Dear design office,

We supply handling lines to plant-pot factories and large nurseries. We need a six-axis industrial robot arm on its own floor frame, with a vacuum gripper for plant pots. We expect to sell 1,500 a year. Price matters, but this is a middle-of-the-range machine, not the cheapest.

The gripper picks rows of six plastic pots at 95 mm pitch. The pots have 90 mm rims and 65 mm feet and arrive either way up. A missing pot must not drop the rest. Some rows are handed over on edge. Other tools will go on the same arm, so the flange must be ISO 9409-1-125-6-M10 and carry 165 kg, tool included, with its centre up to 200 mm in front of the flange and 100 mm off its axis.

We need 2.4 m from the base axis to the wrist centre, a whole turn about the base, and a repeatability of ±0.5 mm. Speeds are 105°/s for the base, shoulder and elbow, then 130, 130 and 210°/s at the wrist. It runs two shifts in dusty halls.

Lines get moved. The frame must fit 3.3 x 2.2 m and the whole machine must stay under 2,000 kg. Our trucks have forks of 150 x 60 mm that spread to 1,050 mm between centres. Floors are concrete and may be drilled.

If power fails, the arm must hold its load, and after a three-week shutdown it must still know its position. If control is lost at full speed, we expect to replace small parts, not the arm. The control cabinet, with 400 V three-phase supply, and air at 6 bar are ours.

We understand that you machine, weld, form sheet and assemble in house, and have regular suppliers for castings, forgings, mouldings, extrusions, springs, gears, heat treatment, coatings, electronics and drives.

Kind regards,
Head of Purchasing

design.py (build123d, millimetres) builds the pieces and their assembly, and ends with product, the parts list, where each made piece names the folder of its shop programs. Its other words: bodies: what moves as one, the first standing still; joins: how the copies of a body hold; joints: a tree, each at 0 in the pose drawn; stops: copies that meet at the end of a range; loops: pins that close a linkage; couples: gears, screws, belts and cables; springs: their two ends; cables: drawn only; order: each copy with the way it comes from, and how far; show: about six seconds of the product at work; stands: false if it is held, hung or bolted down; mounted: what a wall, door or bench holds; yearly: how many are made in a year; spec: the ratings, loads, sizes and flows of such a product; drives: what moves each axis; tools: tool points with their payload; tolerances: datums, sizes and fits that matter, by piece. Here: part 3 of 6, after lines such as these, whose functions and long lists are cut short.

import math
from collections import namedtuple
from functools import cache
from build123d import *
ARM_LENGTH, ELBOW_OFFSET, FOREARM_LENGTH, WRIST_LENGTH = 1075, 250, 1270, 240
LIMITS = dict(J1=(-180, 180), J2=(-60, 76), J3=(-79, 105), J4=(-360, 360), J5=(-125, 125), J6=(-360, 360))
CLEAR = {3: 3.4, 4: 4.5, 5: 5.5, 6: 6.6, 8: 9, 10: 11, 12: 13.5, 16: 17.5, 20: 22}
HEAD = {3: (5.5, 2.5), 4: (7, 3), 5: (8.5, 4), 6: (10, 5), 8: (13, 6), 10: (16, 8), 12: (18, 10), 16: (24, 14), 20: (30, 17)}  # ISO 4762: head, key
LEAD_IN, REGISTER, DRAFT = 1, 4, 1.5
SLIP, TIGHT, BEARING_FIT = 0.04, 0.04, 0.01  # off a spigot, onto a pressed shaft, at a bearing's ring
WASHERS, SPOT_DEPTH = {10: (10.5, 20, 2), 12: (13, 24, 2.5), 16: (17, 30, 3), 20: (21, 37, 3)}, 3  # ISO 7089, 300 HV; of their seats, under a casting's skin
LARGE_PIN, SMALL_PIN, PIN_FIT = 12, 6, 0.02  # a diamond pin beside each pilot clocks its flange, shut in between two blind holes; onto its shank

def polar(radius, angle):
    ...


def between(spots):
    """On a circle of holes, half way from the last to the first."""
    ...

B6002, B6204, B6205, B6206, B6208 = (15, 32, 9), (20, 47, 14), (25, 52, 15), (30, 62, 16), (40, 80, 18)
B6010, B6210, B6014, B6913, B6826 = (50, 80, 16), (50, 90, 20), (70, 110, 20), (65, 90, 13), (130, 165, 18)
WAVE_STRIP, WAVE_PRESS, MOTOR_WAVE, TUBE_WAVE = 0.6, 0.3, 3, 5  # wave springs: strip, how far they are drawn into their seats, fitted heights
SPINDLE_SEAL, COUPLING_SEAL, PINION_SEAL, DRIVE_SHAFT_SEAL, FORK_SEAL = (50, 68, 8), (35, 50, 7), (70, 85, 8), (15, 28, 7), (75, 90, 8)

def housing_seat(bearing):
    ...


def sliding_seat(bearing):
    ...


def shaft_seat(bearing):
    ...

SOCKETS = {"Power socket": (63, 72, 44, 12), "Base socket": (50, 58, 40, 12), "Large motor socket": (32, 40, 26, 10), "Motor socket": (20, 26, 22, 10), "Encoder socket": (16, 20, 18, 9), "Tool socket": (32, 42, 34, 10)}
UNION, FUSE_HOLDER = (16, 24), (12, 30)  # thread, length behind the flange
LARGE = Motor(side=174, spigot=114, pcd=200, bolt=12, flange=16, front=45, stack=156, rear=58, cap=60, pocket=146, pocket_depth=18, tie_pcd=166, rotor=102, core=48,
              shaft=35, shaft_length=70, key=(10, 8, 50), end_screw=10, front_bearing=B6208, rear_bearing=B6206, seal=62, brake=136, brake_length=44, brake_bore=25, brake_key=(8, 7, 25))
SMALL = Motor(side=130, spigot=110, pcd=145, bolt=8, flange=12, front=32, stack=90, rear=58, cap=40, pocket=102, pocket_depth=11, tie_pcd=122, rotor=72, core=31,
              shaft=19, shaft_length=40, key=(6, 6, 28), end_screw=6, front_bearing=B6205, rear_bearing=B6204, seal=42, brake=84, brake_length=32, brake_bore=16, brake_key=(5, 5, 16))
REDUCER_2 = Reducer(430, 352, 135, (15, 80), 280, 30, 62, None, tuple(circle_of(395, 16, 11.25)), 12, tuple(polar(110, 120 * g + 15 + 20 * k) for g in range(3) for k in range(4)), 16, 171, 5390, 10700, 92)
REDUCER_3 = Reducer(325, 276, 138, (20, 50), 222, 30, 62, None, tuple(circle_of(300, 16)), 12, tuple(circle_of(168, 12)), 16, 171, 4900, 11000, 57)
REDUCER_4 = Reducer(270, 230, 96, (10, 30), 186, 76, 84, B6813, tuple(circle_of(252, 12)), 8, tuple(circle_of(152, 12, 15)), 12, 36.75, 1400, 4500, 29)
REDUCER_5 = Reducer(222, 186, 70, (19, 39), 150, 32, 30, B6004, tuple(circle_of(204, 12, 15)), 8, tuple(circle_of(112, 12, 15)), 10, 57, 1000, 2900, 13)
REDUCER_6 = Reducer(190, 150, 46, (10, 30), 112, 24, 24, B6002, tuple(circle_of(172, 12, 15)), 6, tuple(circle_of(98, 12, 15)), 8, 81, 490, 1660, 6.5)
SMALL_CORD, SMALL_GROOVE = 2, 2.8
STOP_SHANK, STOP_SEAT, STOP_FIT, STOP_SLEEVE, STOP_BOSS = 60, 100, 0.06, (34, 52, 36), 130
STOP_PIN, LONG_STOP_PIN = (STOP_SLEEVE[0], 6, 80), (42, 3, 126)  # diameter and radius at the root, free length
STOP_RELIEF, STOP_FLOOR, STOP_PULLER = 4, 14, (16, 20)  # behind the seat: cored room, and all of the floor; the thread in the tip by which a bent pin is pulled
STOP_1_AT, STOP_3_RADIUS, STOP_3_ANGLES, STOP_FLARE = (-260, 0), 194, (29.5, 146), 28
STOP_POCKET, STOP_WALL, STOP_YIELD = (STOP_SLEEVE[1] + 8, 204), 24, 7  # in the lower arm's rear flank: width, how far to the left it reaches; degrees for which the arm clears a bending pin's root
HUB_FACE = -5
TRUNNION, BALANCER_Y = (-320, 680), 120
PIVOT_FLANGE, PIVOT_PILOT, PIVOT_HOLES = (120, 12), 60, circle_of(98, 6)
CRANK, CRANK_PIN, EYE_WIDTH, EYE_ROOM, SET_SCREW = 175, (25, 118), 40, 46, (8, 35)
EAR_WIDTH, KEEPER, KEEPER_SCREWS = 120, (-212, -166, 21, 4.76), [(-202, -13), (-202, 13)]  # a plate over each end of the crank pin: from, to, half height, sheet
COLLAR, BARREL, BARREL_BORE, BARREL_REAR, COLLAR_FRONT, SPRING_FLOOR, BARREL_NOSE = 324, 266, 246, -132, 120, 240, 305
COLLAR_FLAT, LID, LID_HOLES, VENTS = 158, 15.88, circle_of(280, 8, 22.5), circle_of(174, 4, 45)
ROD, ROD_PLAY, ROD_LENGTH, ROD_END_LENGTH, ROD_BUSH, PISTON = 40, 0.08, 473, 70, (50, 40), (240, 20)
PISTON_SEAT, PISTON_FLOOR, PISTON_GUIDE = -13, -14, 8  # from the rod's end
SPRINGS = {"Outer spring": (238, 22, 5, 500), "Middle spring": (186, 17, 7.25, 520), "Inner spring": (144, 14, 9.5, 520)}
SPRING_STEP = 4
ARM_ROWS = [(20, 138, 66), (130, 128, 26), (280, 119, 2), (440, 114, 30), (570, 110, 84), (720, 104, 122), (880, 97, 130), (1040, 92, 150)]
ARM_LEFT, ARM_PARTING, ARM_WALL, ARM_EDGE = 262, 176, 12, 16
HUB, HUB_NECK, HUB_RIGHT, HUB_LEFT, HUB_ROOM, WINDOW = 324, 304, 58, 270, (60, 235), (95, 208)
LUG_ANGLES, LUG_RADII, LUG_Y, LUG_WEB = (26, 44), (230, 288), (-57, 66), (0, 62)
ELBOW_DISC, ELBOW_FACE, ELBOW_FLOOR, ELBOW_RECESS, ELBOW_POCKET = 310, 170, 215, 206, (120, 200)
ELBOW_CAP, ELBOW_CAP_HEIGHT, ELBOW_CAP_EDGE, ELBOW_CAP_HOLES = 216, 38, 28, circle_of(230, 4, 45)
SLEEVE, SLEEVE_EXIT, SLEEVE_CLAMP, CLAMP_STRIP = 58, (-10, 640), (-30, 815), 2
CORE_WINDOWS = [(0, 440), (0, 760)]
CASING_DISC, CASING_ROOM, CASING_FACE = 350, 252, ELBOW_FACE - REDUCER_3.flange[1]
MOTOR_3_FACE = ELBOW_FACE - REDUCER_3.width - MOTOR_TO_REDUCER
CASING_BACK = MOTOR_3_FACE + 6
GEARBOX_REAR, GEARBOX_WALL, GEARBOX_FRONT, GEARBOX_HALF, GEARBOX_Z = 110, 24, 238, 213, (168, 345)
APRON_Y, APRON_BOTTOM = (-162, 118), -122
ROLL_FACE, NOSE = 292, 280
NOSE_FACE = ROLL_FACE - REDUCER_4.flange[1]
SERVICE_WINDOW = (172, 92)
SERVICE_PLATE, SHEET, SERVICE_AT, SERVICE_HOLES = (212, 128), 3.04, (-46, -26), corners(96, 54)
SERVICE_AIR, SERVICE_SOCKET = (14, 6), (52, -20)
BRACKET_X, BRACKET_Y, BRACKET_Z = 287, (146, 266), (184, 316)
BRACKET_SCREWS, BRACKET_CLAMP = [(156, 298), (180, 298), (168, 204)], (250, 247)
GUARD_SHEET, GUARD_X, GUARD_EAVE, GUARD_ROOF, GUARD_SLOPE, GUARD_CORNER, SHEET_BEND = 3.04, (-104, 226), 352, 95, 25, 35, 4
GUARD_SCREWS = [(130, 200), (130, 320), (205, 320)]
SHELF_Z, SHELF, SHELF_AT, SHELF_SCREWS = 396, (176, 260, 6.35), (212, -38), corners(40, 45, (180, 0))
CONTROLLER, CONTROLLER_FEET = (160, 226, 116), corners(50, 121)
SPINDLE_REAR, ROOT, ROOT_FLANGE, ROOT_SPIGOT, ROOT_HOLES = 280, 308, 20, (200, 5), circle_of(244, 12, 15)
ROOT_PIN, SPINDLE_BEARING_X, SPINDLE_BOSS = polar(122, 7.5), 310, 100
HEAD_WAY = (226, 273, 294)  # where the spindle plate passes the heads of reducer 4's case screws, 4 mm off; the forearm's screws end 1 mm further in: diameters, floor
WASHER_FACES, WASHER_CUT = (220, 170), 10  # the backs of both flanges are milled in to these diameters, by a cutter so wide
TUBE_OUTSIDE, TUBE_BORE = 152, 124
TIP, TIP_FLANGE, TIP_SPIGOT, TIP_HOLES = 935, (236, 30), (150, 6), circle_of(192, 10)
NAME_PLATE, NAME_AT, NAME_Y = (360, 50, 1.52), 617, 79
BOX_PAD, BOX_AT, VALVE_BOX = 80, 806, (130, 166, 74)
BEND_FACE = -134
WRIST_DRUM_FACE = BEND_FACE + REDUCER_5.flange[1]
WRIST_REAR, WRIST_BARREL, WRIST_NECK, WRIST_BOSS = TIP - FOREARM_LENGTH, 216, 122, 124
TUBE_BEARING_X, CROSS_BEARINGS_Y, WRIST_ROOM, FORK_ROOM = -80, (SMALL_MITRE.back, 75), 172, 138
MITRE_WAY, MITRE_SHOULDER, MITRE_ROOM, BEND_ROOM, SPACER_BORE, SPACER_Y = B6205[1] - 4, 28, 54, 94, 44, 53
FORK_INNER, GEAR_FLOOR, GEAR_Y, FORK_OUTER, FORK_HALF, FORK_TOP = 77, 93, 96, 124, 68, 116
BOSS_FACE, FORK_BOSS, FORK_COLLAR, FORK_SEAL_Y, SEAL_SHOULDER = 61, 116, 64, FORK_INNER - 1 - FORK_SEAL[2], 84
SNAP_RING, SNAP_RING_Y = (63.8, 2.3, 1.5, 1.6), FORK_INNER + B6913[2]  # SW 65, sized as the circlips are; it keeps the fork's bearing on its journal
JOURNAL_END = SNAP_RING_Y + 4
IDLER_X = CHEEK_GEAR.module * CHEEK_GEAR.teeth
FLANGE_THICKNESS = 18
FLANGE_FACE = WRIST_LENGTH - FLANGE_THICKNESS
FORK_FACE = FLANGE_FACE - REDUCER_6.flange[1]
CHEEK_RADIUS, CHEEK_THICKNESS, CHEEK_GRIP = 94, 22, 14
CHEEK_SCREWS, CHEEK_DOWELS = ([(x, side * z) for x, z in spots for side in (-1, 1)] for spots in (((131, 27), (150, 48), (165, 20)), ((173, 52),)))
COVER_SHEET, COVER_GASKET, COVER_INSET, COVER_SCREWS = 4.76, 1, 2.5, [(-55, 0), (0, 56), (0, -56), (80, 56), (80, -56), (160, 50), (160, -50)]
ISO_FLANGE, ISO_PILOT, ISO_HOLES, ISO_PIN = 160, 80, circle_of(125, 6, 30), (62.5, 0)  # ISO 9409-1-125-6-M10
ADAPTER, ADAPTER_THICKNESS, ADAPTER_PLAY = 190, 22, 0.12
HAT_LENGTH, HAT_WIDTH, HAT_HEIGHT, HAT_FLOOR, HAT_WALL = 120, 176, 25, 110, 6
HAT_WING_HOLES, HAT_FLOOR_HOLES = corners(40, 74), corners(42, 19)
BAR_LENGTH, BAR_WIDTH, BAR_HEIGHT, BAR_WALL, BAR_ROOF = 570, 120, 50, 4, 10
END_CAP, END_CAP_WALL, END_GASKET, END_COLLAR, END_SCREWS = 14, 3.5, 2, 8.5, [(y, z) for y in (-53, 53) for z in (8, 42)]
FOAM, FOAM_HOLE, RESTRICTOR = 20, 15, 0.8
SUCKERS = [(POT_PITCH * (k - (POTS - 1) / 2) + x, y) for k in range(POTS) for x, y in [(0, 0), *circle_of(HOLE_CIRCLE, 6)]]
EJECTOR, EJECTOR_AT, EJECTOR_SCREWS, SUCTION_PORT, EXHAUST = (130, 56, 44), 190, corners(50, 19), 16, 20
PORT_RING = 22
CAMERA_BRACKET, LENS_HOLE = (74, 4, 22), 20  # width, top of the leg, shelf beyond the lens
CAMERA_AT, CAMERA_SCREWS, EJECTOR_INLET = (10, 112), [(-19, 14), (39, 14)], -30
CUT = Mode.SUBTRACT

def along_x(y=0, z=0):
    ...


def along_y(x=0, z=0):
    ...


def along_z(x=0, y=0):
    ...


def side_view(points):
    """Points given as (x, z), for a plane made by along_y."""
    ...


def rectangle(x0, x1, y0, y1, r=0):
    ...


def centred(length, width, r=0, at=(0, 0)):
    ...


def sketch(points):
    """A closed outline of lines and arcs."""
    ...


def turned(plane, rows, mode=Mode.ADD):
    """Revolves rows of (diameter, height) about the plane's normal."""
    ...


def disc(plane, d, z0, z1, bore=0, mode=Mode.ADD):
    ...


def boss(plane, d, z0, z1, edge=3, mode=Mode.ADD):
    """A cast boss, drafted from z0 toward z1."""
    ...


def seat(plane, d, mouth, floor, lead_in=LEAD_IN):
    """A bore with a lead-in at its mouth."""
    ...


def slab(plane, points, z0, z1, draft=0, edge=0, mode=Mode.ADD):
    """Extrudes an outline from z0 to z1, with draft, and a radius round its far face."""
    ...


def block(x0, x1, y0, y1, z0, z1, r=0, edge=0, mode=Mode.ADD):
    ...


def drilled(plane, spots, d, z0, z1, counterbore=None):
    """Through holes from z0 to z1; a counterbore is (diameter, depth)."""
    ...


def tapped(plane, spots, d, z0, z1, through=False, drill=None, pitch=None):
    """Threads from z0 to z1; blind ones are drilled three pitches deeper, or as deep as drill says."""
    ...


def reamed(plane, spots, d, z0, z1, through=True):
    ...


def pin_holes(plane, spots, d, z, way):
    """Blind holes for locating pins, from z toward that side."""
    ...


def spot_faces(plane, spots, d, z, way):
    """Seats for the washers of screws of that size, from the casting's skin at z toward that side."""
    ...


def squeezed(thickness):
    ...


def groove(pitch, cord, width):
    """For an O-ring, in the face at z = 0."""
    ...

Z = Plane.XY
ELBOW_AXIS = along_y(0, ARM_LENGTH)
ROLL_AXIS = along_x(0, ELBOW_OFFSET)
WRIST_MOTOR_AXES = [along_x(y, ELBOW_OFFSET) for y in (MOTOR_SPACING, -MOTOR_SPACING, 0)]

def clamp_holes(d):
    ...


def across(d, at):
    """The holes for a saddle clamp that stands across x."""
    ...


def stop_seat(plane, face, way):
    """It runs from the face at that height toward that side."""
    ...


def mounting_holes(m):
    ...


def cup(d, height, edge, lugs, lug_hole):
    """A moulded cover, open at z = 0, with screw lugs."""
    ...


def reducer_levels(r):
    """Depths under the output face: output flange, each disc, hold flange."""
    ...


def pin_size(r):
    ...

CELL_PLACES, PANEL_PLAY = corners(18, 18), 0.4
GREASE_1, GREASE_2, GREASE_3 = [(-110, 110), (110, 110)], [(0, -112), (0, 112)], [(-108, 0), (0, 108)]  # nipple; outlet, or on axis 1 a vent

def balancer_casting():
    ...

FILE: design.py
def make_balancer_case():
    with BuildPart() as case:
        add(balancer_casting())
        drilled(along_x(), VENTS, 9, BARREL_NOSE - 33, SPRING_FLOOR + SPRING_STEP)
        tapped(Z, [(0, 0)], 16, COLLAR / 2 + 1, COLLAR / 2 - 24)  # for a lifting eye
        tapped(along_x(), LID_HOLES, 8, BARREL_REAR, BARREL_REAR + 18)
    return case.part


def make_balancer_lid():
    with BuildPart() as lid:
        disc(Z, 2 * COLLAR_FLAT - 10, 0, LID)
        drilled(Z, LID_HOLES, CLEAR[8], LID, 0)
        tapped(Z, [(0, 0)], 16, LID, 0, through=True)  # for a jack screw, which takes the springs' pull off the crank pin
    return lid.part


def make_balancer_rod():
    with BuildPart() as rod:
        turned(Z, [(0, 0), (ROD - ROD_PLAY, 0, -1), (ROD - ROD_PLAY, ROD_LENGTH, -1), (0, ROD_LENGTH)])
        tapped(Z, [(0, 0)], 20, 0, 42)
        tapped(Z, [(0, 0)], 24, ROD_LENGTH, ROD_LENGTH - 42)
    return rod.part


def make_piston():
    with BuildPart() as piston:
        back = PISTON_SEAT - PISTON[1]
        turned(Z, [(0, back), (PISTON[0], back, -1), (PISTON[0], PISTON_SEAT, -1), (0, PISTON_SEAT)])
        for (outside, wire, *_), top in zip(SPRINGS.values(), (PISTON_SEAT + SPRING_STEP, PISTON_SEAT + 2 * SPRING_STEP, PISTON_GUIDE)):
            turned(Z, [(0, PISTON_SEAT), (outside - 2 * wire - 2, PISTON_SEAT), (outside - 2 * wire - 2, top, -1), (0, top)])
        seat(Z, ROD, PISTON_GUIDE, 0)
        seat(Z, HEAD[20][0] + 3, back, PISTON_FLOOR)
        disc(Z, CLEAR[20], back, 0, mode=CUT)
    return piston.part


def make_rod_end():
    with BuildPart() as eye:
        turned(along_x(), [(0, -ROD_END_LENGTH - 35), (24, -ROD_END_LENGTH - 35), (24, -ROD_END_LENGTH), (36, -ROD_END_LENGTH), (32, -20), (0, -20)])
        turned(along_y(), [(0, -EYE_WIDTH / 2), (70, -EYE_WIDTH / 2, -4), (70, EYE_WIDTH / 2, -4), (0, EYE_WIDTH / 2)])
        disc(along_y(), CRANK_PIN[0], -EYE_WIDTH, EYE_WIDTH, mode=CUT)
    return eye.part


@cache
def make_keeper_plate():
    start, end, half, sheet = KEEPER
    with BuildPart() as plate:
        slab(Z, rectangle(start, end, -half, half, 8), 0, sheet)
        drilled(Z, KEEPER_SCREWS, CLEAR[6], sheet, 0)
    return plate.part


# ---- Lower arm; origin on axis 2
def arm_section(z, half, right, wall):
    lean = math.tan(math.radians(DRAFT))
    far, near, edge = right + wall * 1.1, ARM_LEFT - wall, max(ARM_EDGE - wall, 8)
    waist = min(max(ARM_PARTING, far + 10 + edge), near - 10 - edge) if wall else ARM_PARTING
    flank = [(half - wall - lean * (waist - far), far, edge), (half - wall, waist), (half - wall - lean * (near - waist), near, edge)]
    return Pos(0, 0, z) * sketch(flank + [(-p[0], *p[1:]) for p in flank[::-1]])


@cache
def arm_room():
    with BuildPart() as room:
        loft([arm_section(*row, ARM_WALL) for row in ARM_ROWS])
        block(-HUB, HUB, -HUB, HUB, ARM_LENGTH - ELBOW_DISC / 2 - 30, 2 * ARM_LENGTH, mode=CUT)
        block(-HUB, HUB, -HUB, HUB_ROOM[0], 0, HUB_NECK / 2 + 10, mode=CUT)
        block(-HUB, HUB, HUB_ROOM[1], HUB, 0, HUB / 2, mode=CUT)
        block(-72, 72, ELBOW_FACE + 18, ARM_LEFT - 14, ARM_LENGTH - 205, ARM_LENGTH - 127, 12, 10)
        stop_ways(STOP_WALL)
        slab(along_y(), side_view([(-10, 150), (HUB / 2, 150), (HUB / 2, 330), (104, 320), (30, 280, 30)]), 0, LUG_Y[1] + 14, edge=10, mode=CUT)  # backs the stop lug
    return room.part

def kidney(start, end, inner, outer):
    middle, cap = (start + end) / 2, (outer - inner) / 2
    tips = [Vector(polar(inner + cap, a)) + Vector(polar(cap, a + s * 90)) for a, s in ((start, -1), (end, 1))]
    return Face(Wire([Edge.make_three_point_arc(polar(outer, start), polar(outer, middle), polar(outer, end)), Edge.make_three_point_arc(polar(outer, end), tips[1], polar(inner, end)),
                      Edge.make_three_point_arc(polar(inner, end), polar(inner, middle), polar(inner, start)), Edge.make_three_point_arc(polar(inner, start), tips[0], polar(outer, start))]))


def stop_ways(wall=0):
    """A pocket for the rear pin of axis 3, and on each flank room for a pin's root, so that only its sleeve is struck."""
    front, rear = -LIMITS["J3"][0] + 2.5 - STOP_3_ANGLES[0], 360 - LIMITS["J3"][1] - 1.5 - STOP_3_ANGLES[1]
    root, edge = STOP_PIN[0] + 10, CASING_FACE + STOP_PIN[2] - STOP_SLEEVE[2] + 4
    for start, end, width, reach in ((rear, rear + 40, *STOP_POCKET), (rear - STOP_YIELD - 2, rear + 40, root, edge), (front - 20, front + STOP_YIELD, root, edge)):
        slab(ELBOW_AXIS, kidney(start, end, STOP_3_RADIUS - width / 2 - wall, STOP_3_RADIUS + width / 2 + wall), 0, reach + wall, mode=CUT)


def arm_casting():
    r, axis = HUB / 2, along_y()
    hub = side_view([(r, -r, r - 1), (r, 110, 70), (112, 172), (-112, 172), (-r, 70, 120), (-r, -r, r - 1)])
    ear = side_view([(-100, -100), (-CRANK - 42, -38, 40), (-CRANK - 42, 38, 40), (-100, 100)])
    at = lambda radius, angle: polar(radius, 90 - angle)
    lug = side_view([(*at(LUG_RADII[0], LUG_ANGLES[0]), 4), (*at(LUG_RADII[1], LUG_ANGLES[0]), 5), (*at(LUG_RADII[1], LUG_ANGLES[1]), 5), (*at(LUG_RADII[0], LUG_ANGLES[1]), 4)])
    rear = Plane((0, 0, 0), x_dir=(0, 1, 0), z_dir=Vector(0, 0, 1).rotate(Axis.Y, LUG_ANGLES[0]))
    with BuildPart() as arm:
        loft([arm_section(*row, 0) for row in ARM_ROWS])
        slab(axis, hub, ARM_PARTING, HUB_LEFT, draft=DRAFT, edge=7)
        slab(axis, hub, ARM_PARTING, HUB_RIGHT, draft=DRAFT, edge=7)
        boss(axis, REDUCER_2.face + 16, HUB_RIGHT + 10, HUB_FACE - REGISTER)
        slab(axis, ear, BALANCER_Y - EAR_WIDTH / 2, BALANCER_Y + EAR_WIDTH / 2)
        slab(axis, lug, LUG_Y[1], LUG_Y[0], edge=3)
        slab(rear, [(0, -12), (0, 8), (-6, 1), (-6, -12)], LUG_RADII[0] - 10, LUG_RADII[1] - 8)  # blends at the lug's root
        slab(Plane((0, 0, 0), x_dir=rear.z_dir, z_dir=-rear.y_dir), [(LUG_RADII[0] - 40, 0), (LUG_RADII[0] + 4, 0), (LUG_RADII[0] + 4, 16)], 0, 56)
        slab(axis, side_view([(40, 90), (112, 90), at(LUG_RADII[0] + 10, LUG_ANGLES[1] - 1), at(LUG_RADII[1] - 3, LUG_ANGLES[0] + 3), (104, 284), (40, 260)]), *LUG_WEB)
        turned(ELBOW_AXIS, [(0, 0), (ELBOW_DISC + 60, 0), (ELBOW_DISC + 34, ELBOW_FACE - REGISTER + 2), (0, ELBOW_FACE - REGISTER + 2)], CUT)
        turned(ELBOW_AXIS, [(0, ELBOW_FACE - REGISTER), (ELBOW_DISC - 1, ELBOW_FACE - REGISTER), (ELBOW_DISC, ARM_PARTING), (ELBOW_DISC - 6, HUB_LEFT, 22), (0, HUB_LEFT)])
        # rooms
        add(arm_room(), mode=CUT)
        turned(axis, [(0, HUB_ROOM[0]), (HUB - 46, HUB_ROOM[0], 6), (HUB - 46, HUB_ROOM[1], 6), (0, HUB_ROOM[1])], CUT)
        boss(axis, 150, HUB_ROOM[0], HUB_FACE + 28, 10, CUT)
        stop_ways()
        slab(along_x(), rectangle(*WINDOW, -2 * r, -8, 14), -70, HUB, mode=CUT)
        block(-HUB, -100, BALANCER_Y - EYE_ROOM / 2, BALANCER_Y + EYE_ROOM / 2, -125, 115, mode=CUT)
        for group in range(3):
            slab(axis, kidney(120 * group + 15, 120 * group + 75, 88, 132), HUB_ROOM[1] - 8, HUB_LEFT, mode=CUT)
        slab(axis, side_view(centred(SLEEVE + 14, 190, SLEEVE / 2 + 7, SLEEVE_EXIT)), ARM_LEFT - ARM_WALL - 4, HUB_LEFT, mode=CUT)
        for spot in CORE_WINDOWS:
            disc(along_y(*spot), 70, 0, ARM_PARTING, mode=CUT)
        boss(ELBOW_AXIS, ELBOW_RECESS, HUB_LEFT, ELBOW_FLOOR, 2, CUT)
        boss(ELBOW_AXIS, ELBOW_POCKET[0], ELBOW_FLOOR, ELBOW_POCKET[1], 6, CUT)
        seat(axis, REDUCER_2.face, HUB_FACE - REGISTER, HUB_FACE)
        seat(axis, PIVOT_PILOT, HUB_LEFT, HUB_ROOM[1])
        seat(ELBOW_AXIS, REDUCER_3.face, ELBOW_FACE - REGISTER, ELBOW_FACE)
    return arm.part


SET_SCREW_AXIS = Plane((-CRANK, BALANCER_Y + EAR_WIDTH / 3, 0), x_dir=(0, 1, 0), z_dir=Vector(0, 0, 1).rotate(Axis.Y, -28))


def make_lower_arm():
    with BuildPart() as arm:
        add(arm_casting())
        drilled(along_y(), side_view(CORE_WINDOWS), 9, ARM_LEFT, ARM_LEFT - ARM_WALL)  # clamp it on the machine
        drilled(along_y(), REDUCER_2.output_holes, CLEAR[16], HUB_FACE, HUB_ROOM[0])
        drilled(ELBOW_AXIS, REDUCER_3.output_holes, CLEAR[REDUCER_3.output_bolt], ELBOW_FACE, ELBOW_FLOOR)
        spot_faces(along_y(), REDUCER_2.output_holes, 16, HUB_ROOM[0], -1)
        spot_faces(ELBOW_AXIS, REDUCER_3.output_holes, 16, ELBOW_FLOOR, -1)
        pin_holes(along_y(), [between(REDUCER_2.output_holes)], pin_size(REDUCER_2), HUB_FACE, 1)
        pin_holes(ELBOW_AXIS, [between(REDUCER_3.output_holes)], pin_size(REDUCER_3), ELBOW_FACE, 1)
        tapped(along_y(), PIVOT_HOLES, 10, HUB_LEFT, HUB_LEFT - 21)
        tapped(ELBOW_AXIS, ELBOW_CAP_HOLES, 5, HUB_LEFT, HUB_LEFT - 10)
        tapped(along_y(*SLEEVE_CLAMP), clamp_holes(SLEEVE), 6, ARM_LEFT, ARM_LEFT - ARM_WALL, through=True)
        reamed(along_y(-CRANK, 0), [(0, 0)], CRANK_PIN[0], BALANCER_Y + EAR_WIDTH / 2, BALANCER_Y - EAR_WIDTH / 2)
        for side in (1, -1):
            tapped(along_y(), KEEPER_SCREWS, 6, BALANCER_Y + side * EAR_WIDTH / 2, BALANCER_Y + side * (EAR_WIDTH / 2 - 13))
        tapped(SET_SCREW_AXIS, [(0, 0)], SET_SCREW[0], 53.5, CRANK_PIN[0] / 2 - 1, through=True)
    return arm.part


def make_elbow_cap():
    with BuildPart() as cap:
        cup(ELBOW_CAP, ELBOW_CAP_HEIGHT, ELBOW_CAP_EDGE, ELBOW_CAP_HOLES, CLEAR[5])
    return cap.part


# ---- Elbow casing
GREASE_4 = (160, -174)  # the outlet is in reducer 4
STOPS_3 = [along_y(*polar(STOP_3_RADIUS, angle)) for angle in STOP_3_ANGLES]
SERVICE = along_x(*SERVICE_AT)


@cache
def casing_casting():
    axis, inside, r = along_y(), GEARBOX_REAR + GEARBOX_WALL, STOP_BOSS / 2
    tip = r * math.tan(math.radians(45 - STOP_FLARE / 2))
    root = tip + 3 * r * math.tan(math.radians(STOP_FLARE))
    with BuildPart() as casing:
        slab(along_x(), [(APRON_Y[0], GEARBOX_Z[0] + 10), (APRON_Y[0] - 30, 10, 12), (APRON_Y[0], -5), (APRON_Y[0] + 10, APRON_BOTTOM, 16), (APRON_Y[1], APRON_BOTTOM, 10), (APRON_Y[1], GEARBOX_Z[0] + 10)],
             GEARBOX_REAR + 6, GEARBOX_FRONT - 3, edge=5)
        slab(along_x(), rectangle(APRON_Y[0] + 26, APRON_Y[1] - 20, APRON_BOTTOM + 18, GEARBOX_Z[0] + 2, 16), inside + 2, GEARBOX_FRONT - 20, mode=CUT)
        turned(axis, [(0, CASING_FACE), (CASING_DISC, CASING_FACE, 3), (CASING_DISC, CASING_BACK + 51, 20), (262, CASING_BACK, 4), (0, CASING_BACK)])
        for stop in STOPS_3:
            lug = Plane(stop.origin, x_dir=stop.origin, z_dir=stop.z_dir)
            slab(lug, [(r, -tip, r - 1), (r, tip, r - 1), (-2 * r, root), (-2 * r, -root)], CASING_FACE, CASING_FACE - STOP_SEAT - STOP_FLOOR, edge=4)
        block(inside, GEARBOX_FRONT - 18, CASING_FACE - STOP_SEAT - STOP_FLOOR + 4, APRON_Y[1] - 10, STOPS_3[0].origin.Z, GEARBOX_Z[0] + 4)  # backs the front lug
        slab(axis, centred(LARGE.side + 4, LARGE.side + 4, 14), MOTOR_3_FACE + 10, MOTOR_3_FACE)
        slab(along_x(), rectangle(-GEARBOX_HALF, GEARBOX_HALF, *GEARBOX_Z, 14), GEARBOX_REAR, GEARBOX_FRONT, edge=6)
        slab(SERVICE, centred(SERVICE_PLATE[0] + 4, SERVICE_PLATE[1] + 4, 10), GEARBOX_FRONT - 10, GEARBOX_FRONT)
        turned(ROLL_AXIS, [(0, GEARBOX_REAR + 3), (NOSE, GEARBOX_REAR + 3, 10), (NOSE, NOSE_FACE), (0, NOSE_FACE)])
        slab(along_x(), rectangle(BRACKET_Y[0], BRACKET_Y[0] + 46, BRACKET_Z[0] + 6, BRACKET_Z[1] - 6, 8), GEARBOX_FRONT - 10, BRACKET_X)
        block(GEARBOX_REAR + 14, GEARBOX_FRONT - 2, -62, 62, GEARBOX_Z[1], SHELF_Z, 10)
        # rooms
        slab(along_x(), rectangle(-GEARBOX_HALF + 18, GEARBOX_HALF - 18, ELBOW_OFFSET - 60, ELBOW_OFFSET + 60, 50), inside, GEARBOX_FRONT - 22, mode=CUT)
        disc(ROLL_AXIS, REDUCER_4.pilot + 6, inside, GEARBOX_FRONT - 18, mode=CUT)
        seat(ROLL_AXIS, REDUCER_4.pilot, NOSE_FACE, inside)
        for motor in WRIST_MOTOR_AXES:
            seat(motor, SMALL.spigot, GEARBOX_REAR, inside)
        seat(axis, REDUCER_3.pilot, CASING_FACE, ELBOW_FACE - reducer_levels(REDUCER_3)[3] - 2)
        turned(axis, [(0, CASING_FACE), (CASING_ROOM, CASING_FACE), (CASING_ROOM, ELBOW_FACE - REDUCER_3.width - 6, 5), (0, ELBOW_FACE - REDUCER_3.width - 6)], CUT)
        seat(axis, LARGE.spigot, MOTOR_3_FACE, CASING_FACE)
        for stop in STOPS_3:
            stop_seat(stop, CASING_FACE, -1)
        slab(along_x(), rectangle(APRON_Y[0] + 26, CASING_BACK - 19, APRON_BOTTOM + 18, 90, 16), GEARBOX_REAR, inside + 4, mode=CUT)
        slab(SERVICE, centred(*SERVICE_WINDOW, 12), CASING_DISC / 2 + 8, GEARBOX_FRONT, mode=CUT)
    return casing.part


def make_elbow_casing():
    with BuildPart() as casing:
        add(casing_casting())
        tapped(along_y(), REDUCER_3.case_holes, 12, CASING_FACE, CASING_FACE - 24)
        pin_holes(along_y(), [between(REDUCER_3.case_holes)], pin_size(REDUCER_3), CASING_FACE, -1)
        for stop in STOPS_3:
            drilled(stop, [(0, 0)], 9, CASING_FACE - STOP_SEAT - STOP_RELIEF, CASING_FACE - STOP_SEAT - STOP_FLOOR)  # lets the air out, and clamps the casing on the machine
        tapped(along_y(), mounting_holes(LARGE), 12, MOTOR_3_FACE, MOTOR_3_FACE + 23)
        tapped(along_y(), GREASE_3, 10, CASING_BACK, CASING_BACK + 10, drill=45, pitch=1)
        tapped(ROLL_AXIS, REDUCER_4.case_holes, 8, NOSE_FACE, NOSE_FACE - 18)
        pin_holes(ROLL_AXIS, [between(REDUCER_4.case_holes)], pin_size(REDUCER_4), NOSE_FACE, -1)
        for motor in WRIST_MOTOR_AXES:
            tapped(motor, mounting_holes(SMALL), 8, GEARBOX_REAR, GEARBOX_REAR + 16)
        tapped(SERVICE, SERVICE_HOLES, 5, GEARBOX_FRONT, GEARBOX_FRONT - 11)
        tapped(along_x(), BRACKET_SCREWS, 6, BRACKET_X, BRACKET_X - 14)
        tapped(along_y(), side_view(GUARD_SCREWS), 5, GEARBOX_HALF, GEARBOX_HALF - 11)
        tapped(Z, SHELF_SCREWS, 6, SHELF_Z, SHELF_Z - 14)
        tapped(Z, [GREASE_4], 10, GEARBOX_Z[1], GEARBOX_Z[1] - 10, drill=48, pitch=1)
    return casing.part


def make_service_plate():
    with BuildPart() as plate:
        slab(Z, centred(*SERVICE_PLATE, 8), 0, SHEET)
        drilled(Z, SERVICE_HOLES, CLEAR[5], SHEET, 0)
        drilled(Z, [SERVICE_SOCKET], SOCKETS["Tool socket"][0] + PANEL_PLAY, SHEET, 0)
        drilled(Z, [SERVICE_AIR], UNION[0] + PANEL_PLAY, SHEET, 0)
    return plate.part


def make_sleeve_bracket():
    with BuildPart() as plate:
        slab(Z, rectangle(*BRACKET_Y, *BRACKET_Z, 4), 0, COVER_SHEET)
        drilled(Z, BRACKET_SCREWS + across(SLEEVE, BRACKET_CLAMP), CLEAR[6], COVER_SHEET, 0)
    return plate.part


EAVE = Plane((0, GEARBOX_HALF + GUARD_SHEET, GUARD_EAVE), x_dir=(1, 0, 0), z_dir=(0, *polar(1, 90 - GUARD_SLOPE)))


def make_motor_guard():
    t, ridge = GUARD_SHEET, [tuple(EAVE.from_local_coords((0, -GUARD_ROOF, z)))[1:] for z in (0, -GUARD_SHEET)]
    knee = GUARD_EAVE - t * math.tan(math.radians(90 - GUARD_SLOPE) / 2)
    with BuildPart() as guard:
        slab(along_x(), [(GEARBOX_HALF, GEARBOX_Z[0]), (GEARBOX_HALF + t, GEARBOX_Z[0]), (GEARBOX_HALF + t, GUARD_EAVE, SHEET_BEND + t), *ridge, (GEARBOX_HALF, knee, SHEET_BEND)], *GUARD_X)
        slab(EAVE, [(GUARD_X[0], -GUARD_ROOF), (GUARD_X[0] + GUARD_CORNER, -GUARD_ROOF), (GUARD_X[0], GUARD_CORNER - GUARD_ROOF)], -t - 1, 1, mode=CUT)
        drilled(along_y(), side_view(GUARD_SCREWS), CLEAR[5], GEARBOX_HALF + t, GEARBOX_HALF)
    return guard.part


def controller_screws():
    return [(SHELF_AT[0] + x, SHELF_AT[1] + y) for x, y in CONTROLLER_FEET]


def make_shelf():
    with BuildPart() as shelf:
        slab(Z, centred(*SHELF[:2], 4, SHELF_AT), 0, SHELF[2])
        drilled(Z, SHELF_SCREWS, CLEAR[6], SHELF[2], 0)
        tapped(Z, controller_screws(), 5, SHELF[2], 0, through=True)
    return shelf.part


def controller_lid_room():
    length, width, height = CONTROLLER
    return rectangle(-length / 2, length / 2, -width / 2, width / 2 - 60), height - 32, height


def make_controller():
    length, width, height = CONTROLLER
    with BuildPart() as case:
        slab(Z, centred(length, width, 2), 8, height - 2)
        slab(Z, *controller_lid_room(), mode=CUT)
        for x, y in CONTROLLER_FEET:
            slab(Z, centred(20, 24, 3, (x, y - math.copysign(5, y))), 0, 10)
        for x, z in ((45, 95), (20, 95), (-10, 95), (45, 55), (-45, 35)):  # sockets
            slab(along_y(x, z), centred(16, 14), width / 2 - 10, width / 2, mode=CUT)
        for y, z in ((-98, 25), (-98, 68), (85, 25), (85, 95)):  # case screws
            disc(along_x(y, z), 7, length / 2, length / 2 + 2)
        drilled(Z, CONTROLLER_FEET, CLEAR[5], 10, 0)
    return case.part


def make_controller_lid():
    length, width, height = CONTROLLER
    with BuildPart() as lid:
        slab(Z, *controller_lid_room())
        block(-length / 2, length / 2 - 30, -width / 2, width / 2, height - 2, height)
    return lid.part


# ---- Forearm
def make_spindle_plate(blank=False):
    top, inside, skirt = ROOT + ROOT_SPIGOT[1], ROLL_FACE - 1.5, REDUCER_4.outside + 4
    mouth, floor, seal = SPINDLE_BEARING_X + B6010[2] + 1, SPINDLE_BEARING_X - TUBE_WAVE, ROLL_FACE + 1 + SPINDLE_SEAL[2]
    with BuildPart() as plate:
        turned(Z, [(skirt, SPINDLE_REAR), (NOSE, SPINDLE_REAR, -1), (NOSE, ROOT, -1), (ROOT_SPIGOT[0] - SLIP, ROOT), (ROOT_SPIGOT[0] - SLIP, top, -1), (SPINDLE_BOSS, top), (SPINDLE_BOSS, mouth, -1),
                   (sliding_seat(B6010), mouth, -1), (sliding_seat(B6010), floor), (SPINDLE_SEAL[1] - 8, floor), (SPINDLE_SEAL[1] - 8, seal), (SPINDLE_SEAL[1], seal), (SPINDLE_SEAL[1], ROLL_FACE, -1),
                   (REDUCER_4.face, ROLL_FACE), (REDUCER_4.face, inside), (skirt, inside)])
        if not blank:
            drilled(Z, REDUCER_4.output_holes, CLEAR[REDUCER_4.output_bolt], top, ROLL_FACE)
            disc(Z, HEAD_WAY[1], inside, HEAD_WAY[2], HEAD_WAY[0], CUT)
            drilled(Z, REDUCER_4.case_holes, 15, ROOT, HEAD_WAY[2])  # for the reducer's case screws
            tapped(Z, ROOT_HOLES, 10, ROOT, HEAD_WAY[2], through=True)
            pin_holes(Z, [between(REDUCER_4.output_holes)], pin_size(REDUCER_4), ROLL_FACE, 1)
            pin_holes(Z, [ROOT_PIN], SMALL_PIN, ROOT, -1)
    return plate.part


@cache
def forearm_casting():
    axis, neck, collar = along_x(), ROOT + ROOT_FLANGE + SPOT_DEPTH, TIP - TIP_FLANGE[1] - SPOT_DEPTH
    with BuildPart() as forearm:
        turned(axis, [(0, ROOT), (NOSE, ROOT, -1), (NOSE, neck, 3), (222, neck), (212, ROOT + 42, 30), (TUBE_OUTSIDE + 6, ROOT + 98, 80), (TUBE_OUTSIDE, 600), (TUBE_OUTSIDE, collar, 10), (TIP_FLANGE[0], collar, 5), (TIP_FLANGE[0], TIP, -1),
                      (TIP_SPIGOT[0] - SLIP, TIP), (TIP_SPIGOT[0] - SLIP, TIP + TIP_SPIGOT[1], -1), (0, TIP + TIP_SPIGOT[1])])
        slab(along_y(NAME_AT, 0), centred(NAME_PLATE[0] + 8, NAME_PLATE[1] + 6, 8), TUBE_BORE / 2, NAME_Y + 2)
        slab(Z, centred(HAT_LENGTH - 6, 62, 8, (BOX_AT, 0)), TUBE_BORE / 2, BOX_PAD, draft=DRAFT)
        turned(axis, [(0, ROOT), (186, ROOT), (180, ROOT + 40, 20), (TUBE_BORE, ROOT + 96, 80), (TUBE_BORE, TIP + TIP_SPIGOT[1]), (0, TIP + TIP_SPIGOT[1])], CUT)
        seat(axis, ROOT_SPIGOT[0], ROOT, ROOT + ROOT_SPIGOT[1] + 1)
    return forearm.part


def make_forearm():
    with BuildPart() as forearm:
        add(forearm_casting())
        for inner, back, way in zip(WASHER_FACES, (ROOT + ROOT_FLANGE, TIP - TIP_FLANGE[1]), (1, -1)):
            disc(along_x(), NOSE + 2, back, back + way * WASHER_CUT, inner, CUT)
        drilled(along_x(), ROOT_HOLES, CLEAR[10], ROOT, ROOT + ROOT_FLANGE)
        drilled(along_x(), TIP_HOLES, CLEAR[10], TIP, TIP - TIP_FLANGE[1])
        pin_holes(along_x(), [ROOT_PIN], SMALL_PIN, ROOT, 1)
        pin_holes(along_x(), [between(TIP_HOLES)], SMALL_PIN, TIP, -1)
        tapped(along_z(BOX_AT), HAT_FLOOR_HOLES, 6, BOX_PAD, BOX_PAD - 12)
    return forearm.part


def make_name_plate():
    with BuildPart() as plate:
        slab(Z, centred(*NAME_PLATE[:2], 6), 0, NAME_PLATE[2])
    return plate.part


def make_valve_box():
    with BuildPart() as box:
        slab(Z, centred(*VALVE_BOX[:2], 5), 0, VALVE_BOX[2], edge=3)
        tapped(Z, HAT_WING_HOLES, 8, 0, 22)
        tapped(Z, VALVE_SCREWS + REGULATOR_SCREWS, 4, VALVE_BOX[2], VALVE_BOX[2] - 10)
    return box.part


VALVE_SCREWS, REGULATOR_SCREWS = [(28, -30), (28, 10)], [(-52, 40), (-8, 40)]


def make_valve():
    with BuildPart() as valve:
        block(17, 39, -45, 35, 0, 32, 2)
        disc(along_z(28, -54), 24, 4, 62)
        block(20, 36, -50, -40, 6, 28)
        drilled(Z, VALVE_SCREWS, CLEAR[4], 32, 0)
    return valve.part


def make_regulator():
    with BuildPart() as regulator:
        block(-58, -2, 20, 60, 0, 32, 4)
        turned(along_z(-30, 40), [(0, 32), (30, 32), (28, 56, 3), (0, 56)])
        turned(along_y(-30, 22), [(0, 60), (40, 60), (40, 76, 2), (0, 76)])
        drilled(Z, REGULATOR_SCREWS, CLEAR[4], 32, 0)
    return regulator.part


# ---- Wrist
# Each gear room has a plug to fill it and one opposite to let the old grease out: x, y, height of the pads, wall
GREASE_5, GREASE_CHEEK, GREASE_6 = (0, 12, WRIST_BOSS / 2 + 3, 18), (40, 108, FORK_HALF, 20), (177, 0, REDUCER_6.outside / 2 + 5, 31)
SPACER_SCREWS = along_x(SPACER_Y, 0), Plane((2 * IDLER_X, SPACER_Y, 0), x_dir=(1, 0, 0), z_dir=(0, 0, -1))


def grease_holes(x, y, height, wall):
    for side in (1, -1):
        tapped(Z, [(x, y)], 10, side * height, side * (height - 10), drill=wall + 2, pitch=1)


@cache
def wrist_casting():
    axis, bend, nose, funnel = along_x(), along_y(), JOURNAL_END, TUBE_BEARING_X - B6210[2]
    with BuildPart() as wrist:
        turned(axis, [(0, WRIST_REAR), (WRIST_BARREL + 12, WRIST_REAR, -1), (WRIST_BARREL + 12, WRIST_REAR + 34, 5), (WRIST_BARREL, WRIST_REAR + 40), (WRIST_BARREL - 6, -238, 18), (WRIST_NECK + 8, -195, 30), (WRIST_NECK - 4, -100), (WRIST_NECK - 6, -10), (0, -10)])
        turned(bend, [(0, WRIST_DRUM_FACE), (REDUCER_5.outside, WRIST_DRUM_FACE, -1), (REDUCER_5.outside, -64, 10), (WRIST_BOSS + 20, -26, 30), (WRIST_BOSS, 0, 30), (WRIST_BOSS, BOSS_FACE, 2),
                      (shaft_seat(B6913), BOSS_FACE), (shaft_seat(B6913), nose, -1), (0, nose)])
        disc(along_z(*GREASE_5[:2]), 22, -GREASE_5[2], GREASE_5[2])
        # rooms
        turned(axis, [(0, WRIST_REAR), (TIP_SPIGOT[0] - 6, WRIST_REAR), (TIP_SPIGOT[0] - 6, WRIST_REAR + 40), (180, WRIST_REAR + 52, 10), (176, -246, 10), (100, -200, 20), (97, funnel - 14), (sliding_seat(B6210), funnel), (0, funnel)], CUT)
        seat(axis, TIP_SPIGOT[0], WRIST_REAR, WRIST_REAR + TIP_SPIGOT[1] + 1)
        disc(axis, sliding_seat(B6210), WRIST_REAR, TUBE_BEARING_X, mode=CUT)
        disc(axis, PINION_SEAL[1], WRIST_REAR, TUBE_BEARING_X + 10, mode=CUT)
        disc(axis, B6210[1], TUBE_BEARING_X + 10, -31, mode=CUT)
        seat(bend, REDUCER_5.pilot, WRIST_DRUM_FACE, BEND_FACE + reducer_levels(REDUCER_5)[3] + 1)
        turned(bend, [(0, WRIST_DRUM_FACE), (WRIST_ROOM, WRIST_DRUM_FACE), (WRIST_ROOM, BEND_FACE + REDUCER_5.width + 2), (BEND_ROOM, BEND_FACE + REDUCER_5.width + 2), (BEND_ROOM, MITRE_SHOULDER, 6),
                      (MITRE_WAY, MITRE_SHOULDER), (MITRE_WAY, nose), (0, nose)], CUT)
        seat(bend, housing_seat(B6205), nose, CROSS_BEARINGS_Y[0])
    return wrist.part


def make_wrist_housing():
    with BuildPart() as wrist:
        add(wrist_casting())
        disc(along_y(), B6913[1], SNAP_RING_Y, SNAP_RING_Y + SNAP_RING[3], SNAP_RING[0], CUT)
        tapped(along_x(), TIP_HOLES, 10, WRIST_REAR, WRIST_REAR + 26)
        tapped(along_y(), REDUCER_5.case_holes, 8, WRIST_DRUM_FACE, WRIST_DRUM_FACE + 18)
        pin_holes(along_x(), [between(TIP_HOLES)], SMALL_PIN, WRIST_REAR, 1)
        pin_holes(along_y(), [between(REDUCER_5.case_holes)], pin_size(REDUCER_5), WRIST_DRUM_FACE, 1)
        tapped(SPACER_SCREWS[0], [(0, 0)], SET_SCREW[0], WRIST_BOSS / 2, B6205[1] / 2 - 1, through=True)
        grease_holes(*GREASE_5)
    return wrist.part


def cheek_outline(inset=0):
    half, end = FORK_HALF - inset, FORK_FACE - 3 - inset
    return side_view([(-half, -half, half - 0.5), (end, -half, 42 - inset), (end, half, 42 - inset), (-half, half, half - 0.5)])


def cheek_room():
    return side_view(rectangle(-48, 2 * IDLER_X + 41, -48, 48, 44))


@cache
def fork_casting():
    axis, bend, shaft = along_x(), along_y(), along_y(2 * IDLER_X, 0)
    bridge = side_view([(FORK_TOP, -46, 6), (150, -FORK_HALF + 2, 20), (FORK_FACE - 6, -FORK_HALF + 2, 6), (FORK_FACE - 6, FORK_HALF - 2, 6), (150, FORK_HALF - 2, 20), (FORK_TOP, 46, 6)])
    with BuildPart() as fork:
        slab(bend, cheek_outline(), FORK_INNER, FORK_OUTER, edge=COVER_INSET)
        slab(bend, bridge, BEND_FACE, FORK_INNER + 5)
        boss(bend, FORK_BOSS, FORK_INNER, FORK_COLLAR, 2)
        turned(axis, [(0, 130), (130, 130), (REDUCER_6.outside + 6, 164, 10), (REDUCER_6.outside + 6, FORK_FACE, -1), (0, FORK_FACE)])
        turned(shaft, [(0, -44), (74, -44, 10), (74, FORK_INNER + 5), (0, FORK_INNER + 5)])
        disc(along_z(*GREASE_6[:2]), 18, -GREASE_6[2], GREASE_6[2])
        disc(SPACER_SCREWS[1], 18, 0, FORK_HALF - 1)
        # rooms
        slab(bend, cheek_room(), GEAR_FLOOR, FORK_OUTER, mode=CUT)
        slab(axis, rectangle(BEND_FACE + 42, -50, -34, 34, 10), FORK_TOP - 1, 156, draft=DRAFT, edge=6, mode=CUT)
        seat(bend, sliding_seat(B6913), GEAR_FLOOR, FORK_SEAL_Y)  # reducer 5 sets the fork's place, so the bearing floats
        disc(bend, SEAL_SHOULDER, FORK_COLLAR, GEAR_FLOOR, mode=CUT)
        seat(shaft, housing_seat(B6205), GEAR_FLOOR, CROSS_BEARINGS_Y[0])
        turned(shaft, [(0, -MITRE_SHOULDER), (MITRE_ROOM, -MITRE_SHOULDER, 4), (MITRE_ROOM, MITRE_SHOULDER), (MITRE_WAY, MITRE_SHOULDER), (MITRE_WAY, GEAR_FLOOR), (0, GEAR_FLOOR)], CUT)
        seat(axis, REDUCER_6.pilot, FORK_FACE, FLANGE_FACE - reducer_levels(REDUCER_6)[3] - 1)
        turned(axis, [(0, 2 * IDLER_X + 4), (MITRE_ROOM - 1, 2 * IDLER_X + 4), (MITRE_ROOM - 1, FLANGE_FACE - REDUCER_6.width - 2), (FORK_ROOM, FLANGE_FACE - REDUCER_6.width - 2), (FORK_ROOM, FORK_FACE), (0, FORK_FACE)], CUT)
    return fork.part


def make_wrist_fork():
    with BuildPart() as fork:
        add(fork_casting())
        tapped(along_x(), REDUCER_6.case_holes, 6, FORK_FACE, FORK_FACE - 13)
        pin_holes(along_x(), [between(REDUCER_6.case_holes)], pin_size(REDUCER_6), FORK_FACE, -1)
        tapped(along_y(), side_view(CHEEK_SCREWS), 12, BEND_FACE, BEND_FACE + 27)
        reamed(along_y(), side_view(CHEEK_DOWELS), LARGE_PIN, BEND_FACE, BEND_FACE + 22, through=False)
        tapped(along_y(), side_view(COVER_SCREWS), 5, FORK_OUTER, FORK_OUTER - 12.5)
        reamed(along_y(), [(IDLER_X, 0)], 20, GEAR_FLOOR, FORK_INNER)
        tapped(SPACER_SCREWS[1], [(0, 0)], SET_SCREW[0], FORK_HALF - 1, B6205[1] / 2 - 1, through=True)
        grease_holes(*GREASE_CHEEK)
        grease_holes(*GREASE_6)
    return fork.part


def make_gear_cover():
    with BuildPart() as cover:
        slab(Z, cheek_outline(COVER_INSET), 0, COVER_SHEET)
        drilled(Z, side_view(COVER_SCREWS), CLEAR[5], COVER_SHEET, 0)
    return cover.part

def make_cover_gasket():
    with BuildPart() as gasket:
        slab(Z, cheek_outline(COVER_INSET), 0, COVER_GASKET)
        slab(Z, cheek_room(), 0, COVER_GASKET, mode=CUT)
        drilled(Z, side_view(COVER_SCREWS), CLEAR[5], COVER_GASKET, 0)
    return gasket.part


@cache
def cheek_casting():
    r, end = CHEEK_RADIUS, FORK_FACE - 6
    with BuildPart() as cheek:
        slab(along_y(), side_view([(-r, -r, r - 1), (80, -r, 100), (end, -FORK_HALF, 14), (end, FORK_HALF, 14), (80, r, 100), (-r, r, r - 1)]), BEND_FACE, BEND_FACE - CHEEK_THICKNESS, draft=DRAFT, edge=6)
        boss(along_y(), 2 * r - 22, BEND_FACE, BEND_FACE + REGISTER, 0)
        seat(along_y(), REDUCER_5.face, BEND_FACE + REGISTER, BEND_FACE)
    return cheek.part


def make_wrist_cheek():
    outer = BEND_FACE - CHEEK_THICKNESS
    with BuildPart() as cheek:
        add(cheek_casting())
        for d, spots in ((10, REDUCER_5.output_holes), (12, side_view(CHEEK_SCREWS))):
            drilled(along_y(), spots, CLEAR[d], outer, BEND_FACE, (WASHERS[d][1] + 1, CHEEK_THICKNESS - CHEEK_GRIP))
        reamed(along_y(), side_view(CHEEK_DOWELS), LARGE_PIN, outer, BEND_FACE)
        pin_holes(along_y(), [between(REDUCER_5.output_holes)], pin_size(REDUCER_5), BEND_FACE, -1)
    return cheek.part


def make_tool_flange(blank=False):
    t = FLANGE_THICKNESS
    with BuildPart() as flange:
        turned(Z, [(0, 0), (REDUCER_6.face, 0), (REDUCER_6.face, -REGISTER, -0.5), (ISO_FLANGE, -REGISTER, -1), (ISO_FLANGE, t, -1), (ISO_PILOT, t, -1), (ISO_PILOT, t - 8), (0, t - 8)])
        if not blank:
            drilled(Z, REDUCER_6.output_holes, CLEAR[8], t, 0, (14, 9))
            pin_holes(Z, [between(REDUCER_6.output_holes)], pin_size(REDUCER_6), 0, 1)
            tapped(Z, ISO_HOLES, 10, t, -REGISTER, through=True)
            reamed(Z, [ISO_PIN], 10, t, t - 11, through=False)
    return flange.part


# ---- Gripper
def make_tool_adapter(blank=False):
    t = ADAPTER_THICKNESS
    with BuildPart() as adapter:
        turned(Z, [(0, -6), (ISO_PILOT - ADAPTER_PLAY, -6, -1), (ISO_PILOT - ADAPTER_PLAY, 0), (ADAPTER, 0, -1), (ADAPTER, t, -1), (0, t)])
        if not blank:
            drilled(Z, ISO_HOLES, CLEAR[10], t, 0, (18, 11))
            reamed(Z, [ISO_PIN], 10, t, 0)
            tapped(Z, HAT_WING_HOLES, 8, t, 0, through=True)
    return adapter.part


def hat_section():
    """Wings at z = 0, floor at the hat's height."""
    wing, floor, h, t = HAT_WIDTH / 2, HAT_FLOOR / 2, HAT_HEIGHT, HAT_WALL
    half = [(floor - t, h - t), (floor - t, 0), (wing, 0), (wing, t), (floor, t), (floor, h)]
    return half + [(-y, z) for y, z in half[::-1]]


@cache
def make_hat_bracket():
    with BuildPart() as hat:
        slab(along_x(), hat_section(), -HAT_LENGTH / 2, HAT_LENGTH / 2)
        drilled(Z, HAT_WING_HOLES, CLEAR[8], 0, HAT_WALL)
        drilled(Z, HAT_FLOOR_HOLES, CLEAR[6], HAT_HEIGHT, HAT_HEIGHT - HAT_WALL)
    return hat.part


def bar_section():
    """The bar's outside, and its vacuum room between the screw ports."""
    w, h, t = BAR_WIDTH / 2, BAR_HEIGHT, BAR_WALL
    half = [(w - 14, h - t), (w - 14, h - 15), (w - t, h - 15), (w - t, 20), (w - 14, 20), (w - 14, BAR_ROOF + 6), (12, BAR_ROOF + 6), (12, 6)]
    return [p[:2] for p in rectangle(-w, w, 0, h)], half + [(-y, z) for y, z in half[::-1]]


def ejector_screws():
    return [(EJECTOR_AT + x, y) for x, y in EJECTOR_SCREWS]


def make_gripper_bar():
    outside, room = bar_section()
    with BuildPart() as bar:
        slab(along_x(), outside, -BAR_LENGTH / 2, BAR_LENGTH / 2)
        slab(along_x(), room, -BAR_LENGTH / 2, BAR_LENGTH / 2, mode=CUT)
        tapped(Z, HAT_FLOOR_HOLES, 6, 0, 11.6, drill=13.2)
        tapped(Z, ejector_screws(), 4, 0, 10)
        drilled(Z, [(EJECTOR_AT, 0)], SUCTION_PORT, 0, 6)
        drilled(Z, SUCKERS, RESTRICTOR, BAR_HEIGHT, BAR_HEIGHT - BAR_WALL)
        tapped(along_y(), side_view(CAMERA_SCREWS), 4, BAR_WIDTH / 2, BAR_WIDTH / 2 - 9)
        for side in (1, -1):
            tapped(along_x(), END_SCREWS, 5, side * BAR_LENGTH / 2, side * (BAR_LENGTH / 2 - 13))
    return bar.part


def end_cap_outline(inset):
    return rectangle(inset - BAR_WIDTH / 2, BAR_WIDTH / 2 - inset, inset, BAR_HEIGHT - inset, max(3 - inset, 1.5))


def end_cap_core():
    """What the end cap's core fills, out to the middle of its wall."""
    with BuildPart() as core:
        slab(Z, end_cap_outline(END_CAP_WALL / 2), 0, END_CAP - END_CAP_WALL / 2)
        for at in END_SCREWS:
            disc(along_z(*at), 8, 0, END_CAP)
    return core.part


@cache
def make_end_cap():
    gap = squeezed(END_GASKET)
    with BuildPart() as cap:
        slab(Z, end_cap_outline(0), 0, END_CAP, draft=1, edge=2)
        slab(Z, end_cap_outline(END_CAP_WALL), 0, END_CAP - END_CAP_WALL, draft=1, mode=CUT)
        for at in END_SCREWS:
            turned(along_z(*at), [(0, 0), (12, 0), (12.4, END_CAP - END_CAP_WALL), (0, END_CAP - END_CAP_WALL)])
            turned(along_z(*at), [(0, -gap), (END_COLLAR - 0.1, -gap), (END_COLLAR, 0), (0, 0)])  # stops on the bar, and so sets the gasket's squeeze
            turned(along_z(*at), [(0, -gap), (CLEAR[5] + 0.4, -gap), (CLEAR[5], END_CAP), (0, END_CAP)], CUT)
    return cap.part


@cache
def make_end_gasket():
    with BuildPart() as gasket:
        slab(Z, end_cap_outline(0), 0, END_GASKET)
        drilled(Z, END_SCREWS, END_COLLAR + 0.5, END_GASKET, 0)
    return gasket.part


def make_foam_pad():
    with BuildPart() as pad:
        slab(Z, centred(BAR_LENGTH + 2 * END_CAP, BAR_WIDTH, 3), 0, FOAM)
        drilled(Z, SUCKERS, FOAM_HOLE, FOAM, 0)
    return pad.part


def make_ejector():
    length, width, height = EJECTOR
    with BuildPart() as ejector:
        slab(along_x(), rectangle(-width / 2, width / 2, -height, 0, 2), -length / 2, length / 2)
        disc(Z, SUCTION_PORT, -height / 2, 0, mode=CUT)
        groove(PORT_RING, SMALL_CORD, SMALL_GROOVE)
        disc(along_x(0, -height / 2), 14, -10, length / 2, mode=CUT)
        disc(along_x(0, -height / 2), 3, EJECTOR_INLET, 0, mode=CUT)  # nozzle
        disc(along_y(EJECTOR_INLET, -height / 2), 6, -3, width / 2, mode=CUT)
        tapped(along_y(EJECTOR_INLET, -height / 2), [(0, 0)], 12, width / 2, width / 2 - 10, through=True, pitch=1)
        tapped(along_x(0, -height / 2), [(0, 0)], EXHAUST, length / 2, length / 2 - 10, through=True, pitch=1.5)
        drilled(Z, EJECTOR_SCREWS, CLEAR[4], -height, 0, (8, 7))
    return ejector.part


def make_silencer():
    length, width, height = EJECTOR
    with BuildPart() as silencer:
        slab(along_x(), rectangle(-width / 2, width / 2, -height, -1, 2), length / 2, length / 2 + 26, edge=1.5)
        disc(along_x(0, -height / 2), EXHAUST, length / 2 - 8, length / 2)
        disc(along_x(0, -height / 2), 14, length / 2 - 8, length / 2 + 26, mode=CUT)
    return silencer.part


CAMERA_SHELF, CAMERA_HOLES = 34, [(CAMERA_AT[0] + x, CAMERA_AT[1]) for x in (-14, 14)]


def make_camera_bracket():
    t, side, (width, top, beyond) = GUARD_SHEET, BAR_WIDTH / 2, CAMERA_BRACKET
    reach = CAMERA_AT[1] + beyond
    with BuildPart() as bracket:
        slab(along_x(), [(side, top), (side, CAMERA_SHELF + t, SHEET_BEND + t), (reach, CAMERA_SHELF + t), (reach, CAMERA_SHELF), (side + t, CAMERA_SHELF, SHEET_BEND), (side + t, top)], CAMERA_AT[0] - width / 2, CAMERA_AT[0] + width / 2)
        drilled(along_y(), side_view(CAMERA_SCREWS), CLEAR[4], side + t, side)
        drilled(Z, CAMERA_HOLES, CLEAR[3], CAMERA_SHELF, CAMERA_SHELF + t)
        drilled(Z, [CAMERA_AT], LENS_HOLE, CAMERA_SHELF, CAMERA_SHELF + t)
    return bracket.part


def make_camera():
    with BuildPart() as camera:
        slab(Z, centred(38, 34, 3), 0, -52, edge=2)
        turned(Z, [(0, 0), (19, 0), (19, 28, -1), (13, 28), (13, 26), (0, 26)])
        disc(Z, 10, -62, -52)
        tapped(Z, [(x - CAMERA_AT[0], 0) for x, _ in CAMERA_HOLES], 3, 0, -8)
    return camera.part


# ---- Where each copy sits, and the order in which it goes on
PLACES, BODIES, JOINS, ORDER = {}, {"frame": []}, [], []
UP, DOWN, AHEAD, BACK, LEFT, RIGHT = (0, 0, 1), (0, 0, -1), (1, 0, 0), (-1, 0, 0), (0, 1, 0), (0, -1, 0)
FLIP = Rot(180, 0, 0)


def facing(origin, z, x):
    return Plane(origin, x_dir=x, z_dir=z).location


def spot(place, point=(0, 0, 0)):
    return [round(v, 3) for v in (place * Pos(*point)).position]


def heading(place, way=UP):
    return [round(v, 6) for v in (place * Pos(*way)).position - place.position]


def fit(body, name, *places):
    """Gives a piece more copies on a body, and returns their names."""
    row = PLACES.setdefault(name, [])
    names = [f"{name}-{len(row) + k + 1}" for k in range(len(places))]
    row.extend(places)
    BODIES.setdefault(body, []).extend(names)
    return names


def last(name):
    return f"{name}-{len(PLACES[name])}"


def coming(name):
    return f"{name}-{len(PLACES.get(name, [])) + 1}"


def step(names, place, travel, way=UP):
    return {"put": names, "from": heading(place, way), "travel": travel}


def put(body, name, places, travel, way=UP, **joins):
    """One step of the order. A keyword names a join, and the copy that it is made to."""
    places = places if isinstance(places, list) else [places]
    names = fit(body, name, *places)
    JOINS.extend([copy, other, how] for copy in names for how, other in joins.items())
    return step(names, places[0], travel, way)


def group(name, steps, place, travel, way=UP):
    ORDER.append({"group": name, "steps": steps})
    return step([f"@{name}"], place, travel, way)


def screws(body, d, length, place, spots, z, way=UP, further=5):
    """Cap screws whose heads bear at z and look that way."""
    return put(body, f"Screw M{d}x{length}", [place * Pos(x, y, z) * (Pos() if way == UP else FLIP) for x, y in spots], length + further)


def washers(body, d, place, spots, z, way):
    """They bear at z. Returns their step, and where the screws' heads bear."""
    return put(body, f"Washer M{d}", [place * Pos(x, y, z) * (Pos() if way == UP else FLIP) for x, y in spots], 15), z + way[2] * WASHERS[d][2]


def washered(body, d, length, place, spots, z=0, way=UP):
    under, z = washers(body, d, place, spots, z, way)
    return [under, screws(body, d, length, place, spots, z, way)]


def from_the_side(way_in, place, at, lift):
    """Changes a step for a place where something stands further along its line."""
    return {"put": way_in["put"], "path": [[v * lift for v in way_in["from"]], heading(place, tuple(Vector(at).normalized() * 400))]}


def screws_from_the_side(body, d, length, place, spots, z, way=UP, lift=1):
    return [from_the_side(screws(body, d, length, place, [at], z, way), place, at, length + lift) for at in spots]


def washered_from_the_side(body, d, length, place, spots, z, way=UP, lift=1):
    under = [from_the_side(washers(body, d, place, [at], z, way)[0], place, at, lift + 4) for at in spots]
    return under + screws_from_the_side(body, d, length, place, spots, z + way[2] * WASHERS[d][2], way, lift)


def dowel(body, d, length, place, into):
    return put(body, f"Dowel {d}x{length}", place, length + 5, press=into)


def diamond_pin(body, d, place, at, z, way, into):
    """It stands out from the face at z, and bears across its radius."""
    return put(body, f"Diamond pin {d}", place * Pos(*at, z) * Rot(0, 0, math.degrees(math.atan2(at[1], at[0]))) * (Pos() if way == UP else FLIP), d + 5, press=into)


def sleeved_stop(body, name, size, place, into):
    sleeve = place * Pos(0, 0, size[2] - STOP_SLEEVE[2])
    return [put(body, name, place, STOP_SEAT + 5, press=into), put(body, "Stop sleeve", sleeve, STOP_SLEEVE[2] + 5, glue=last(name))]
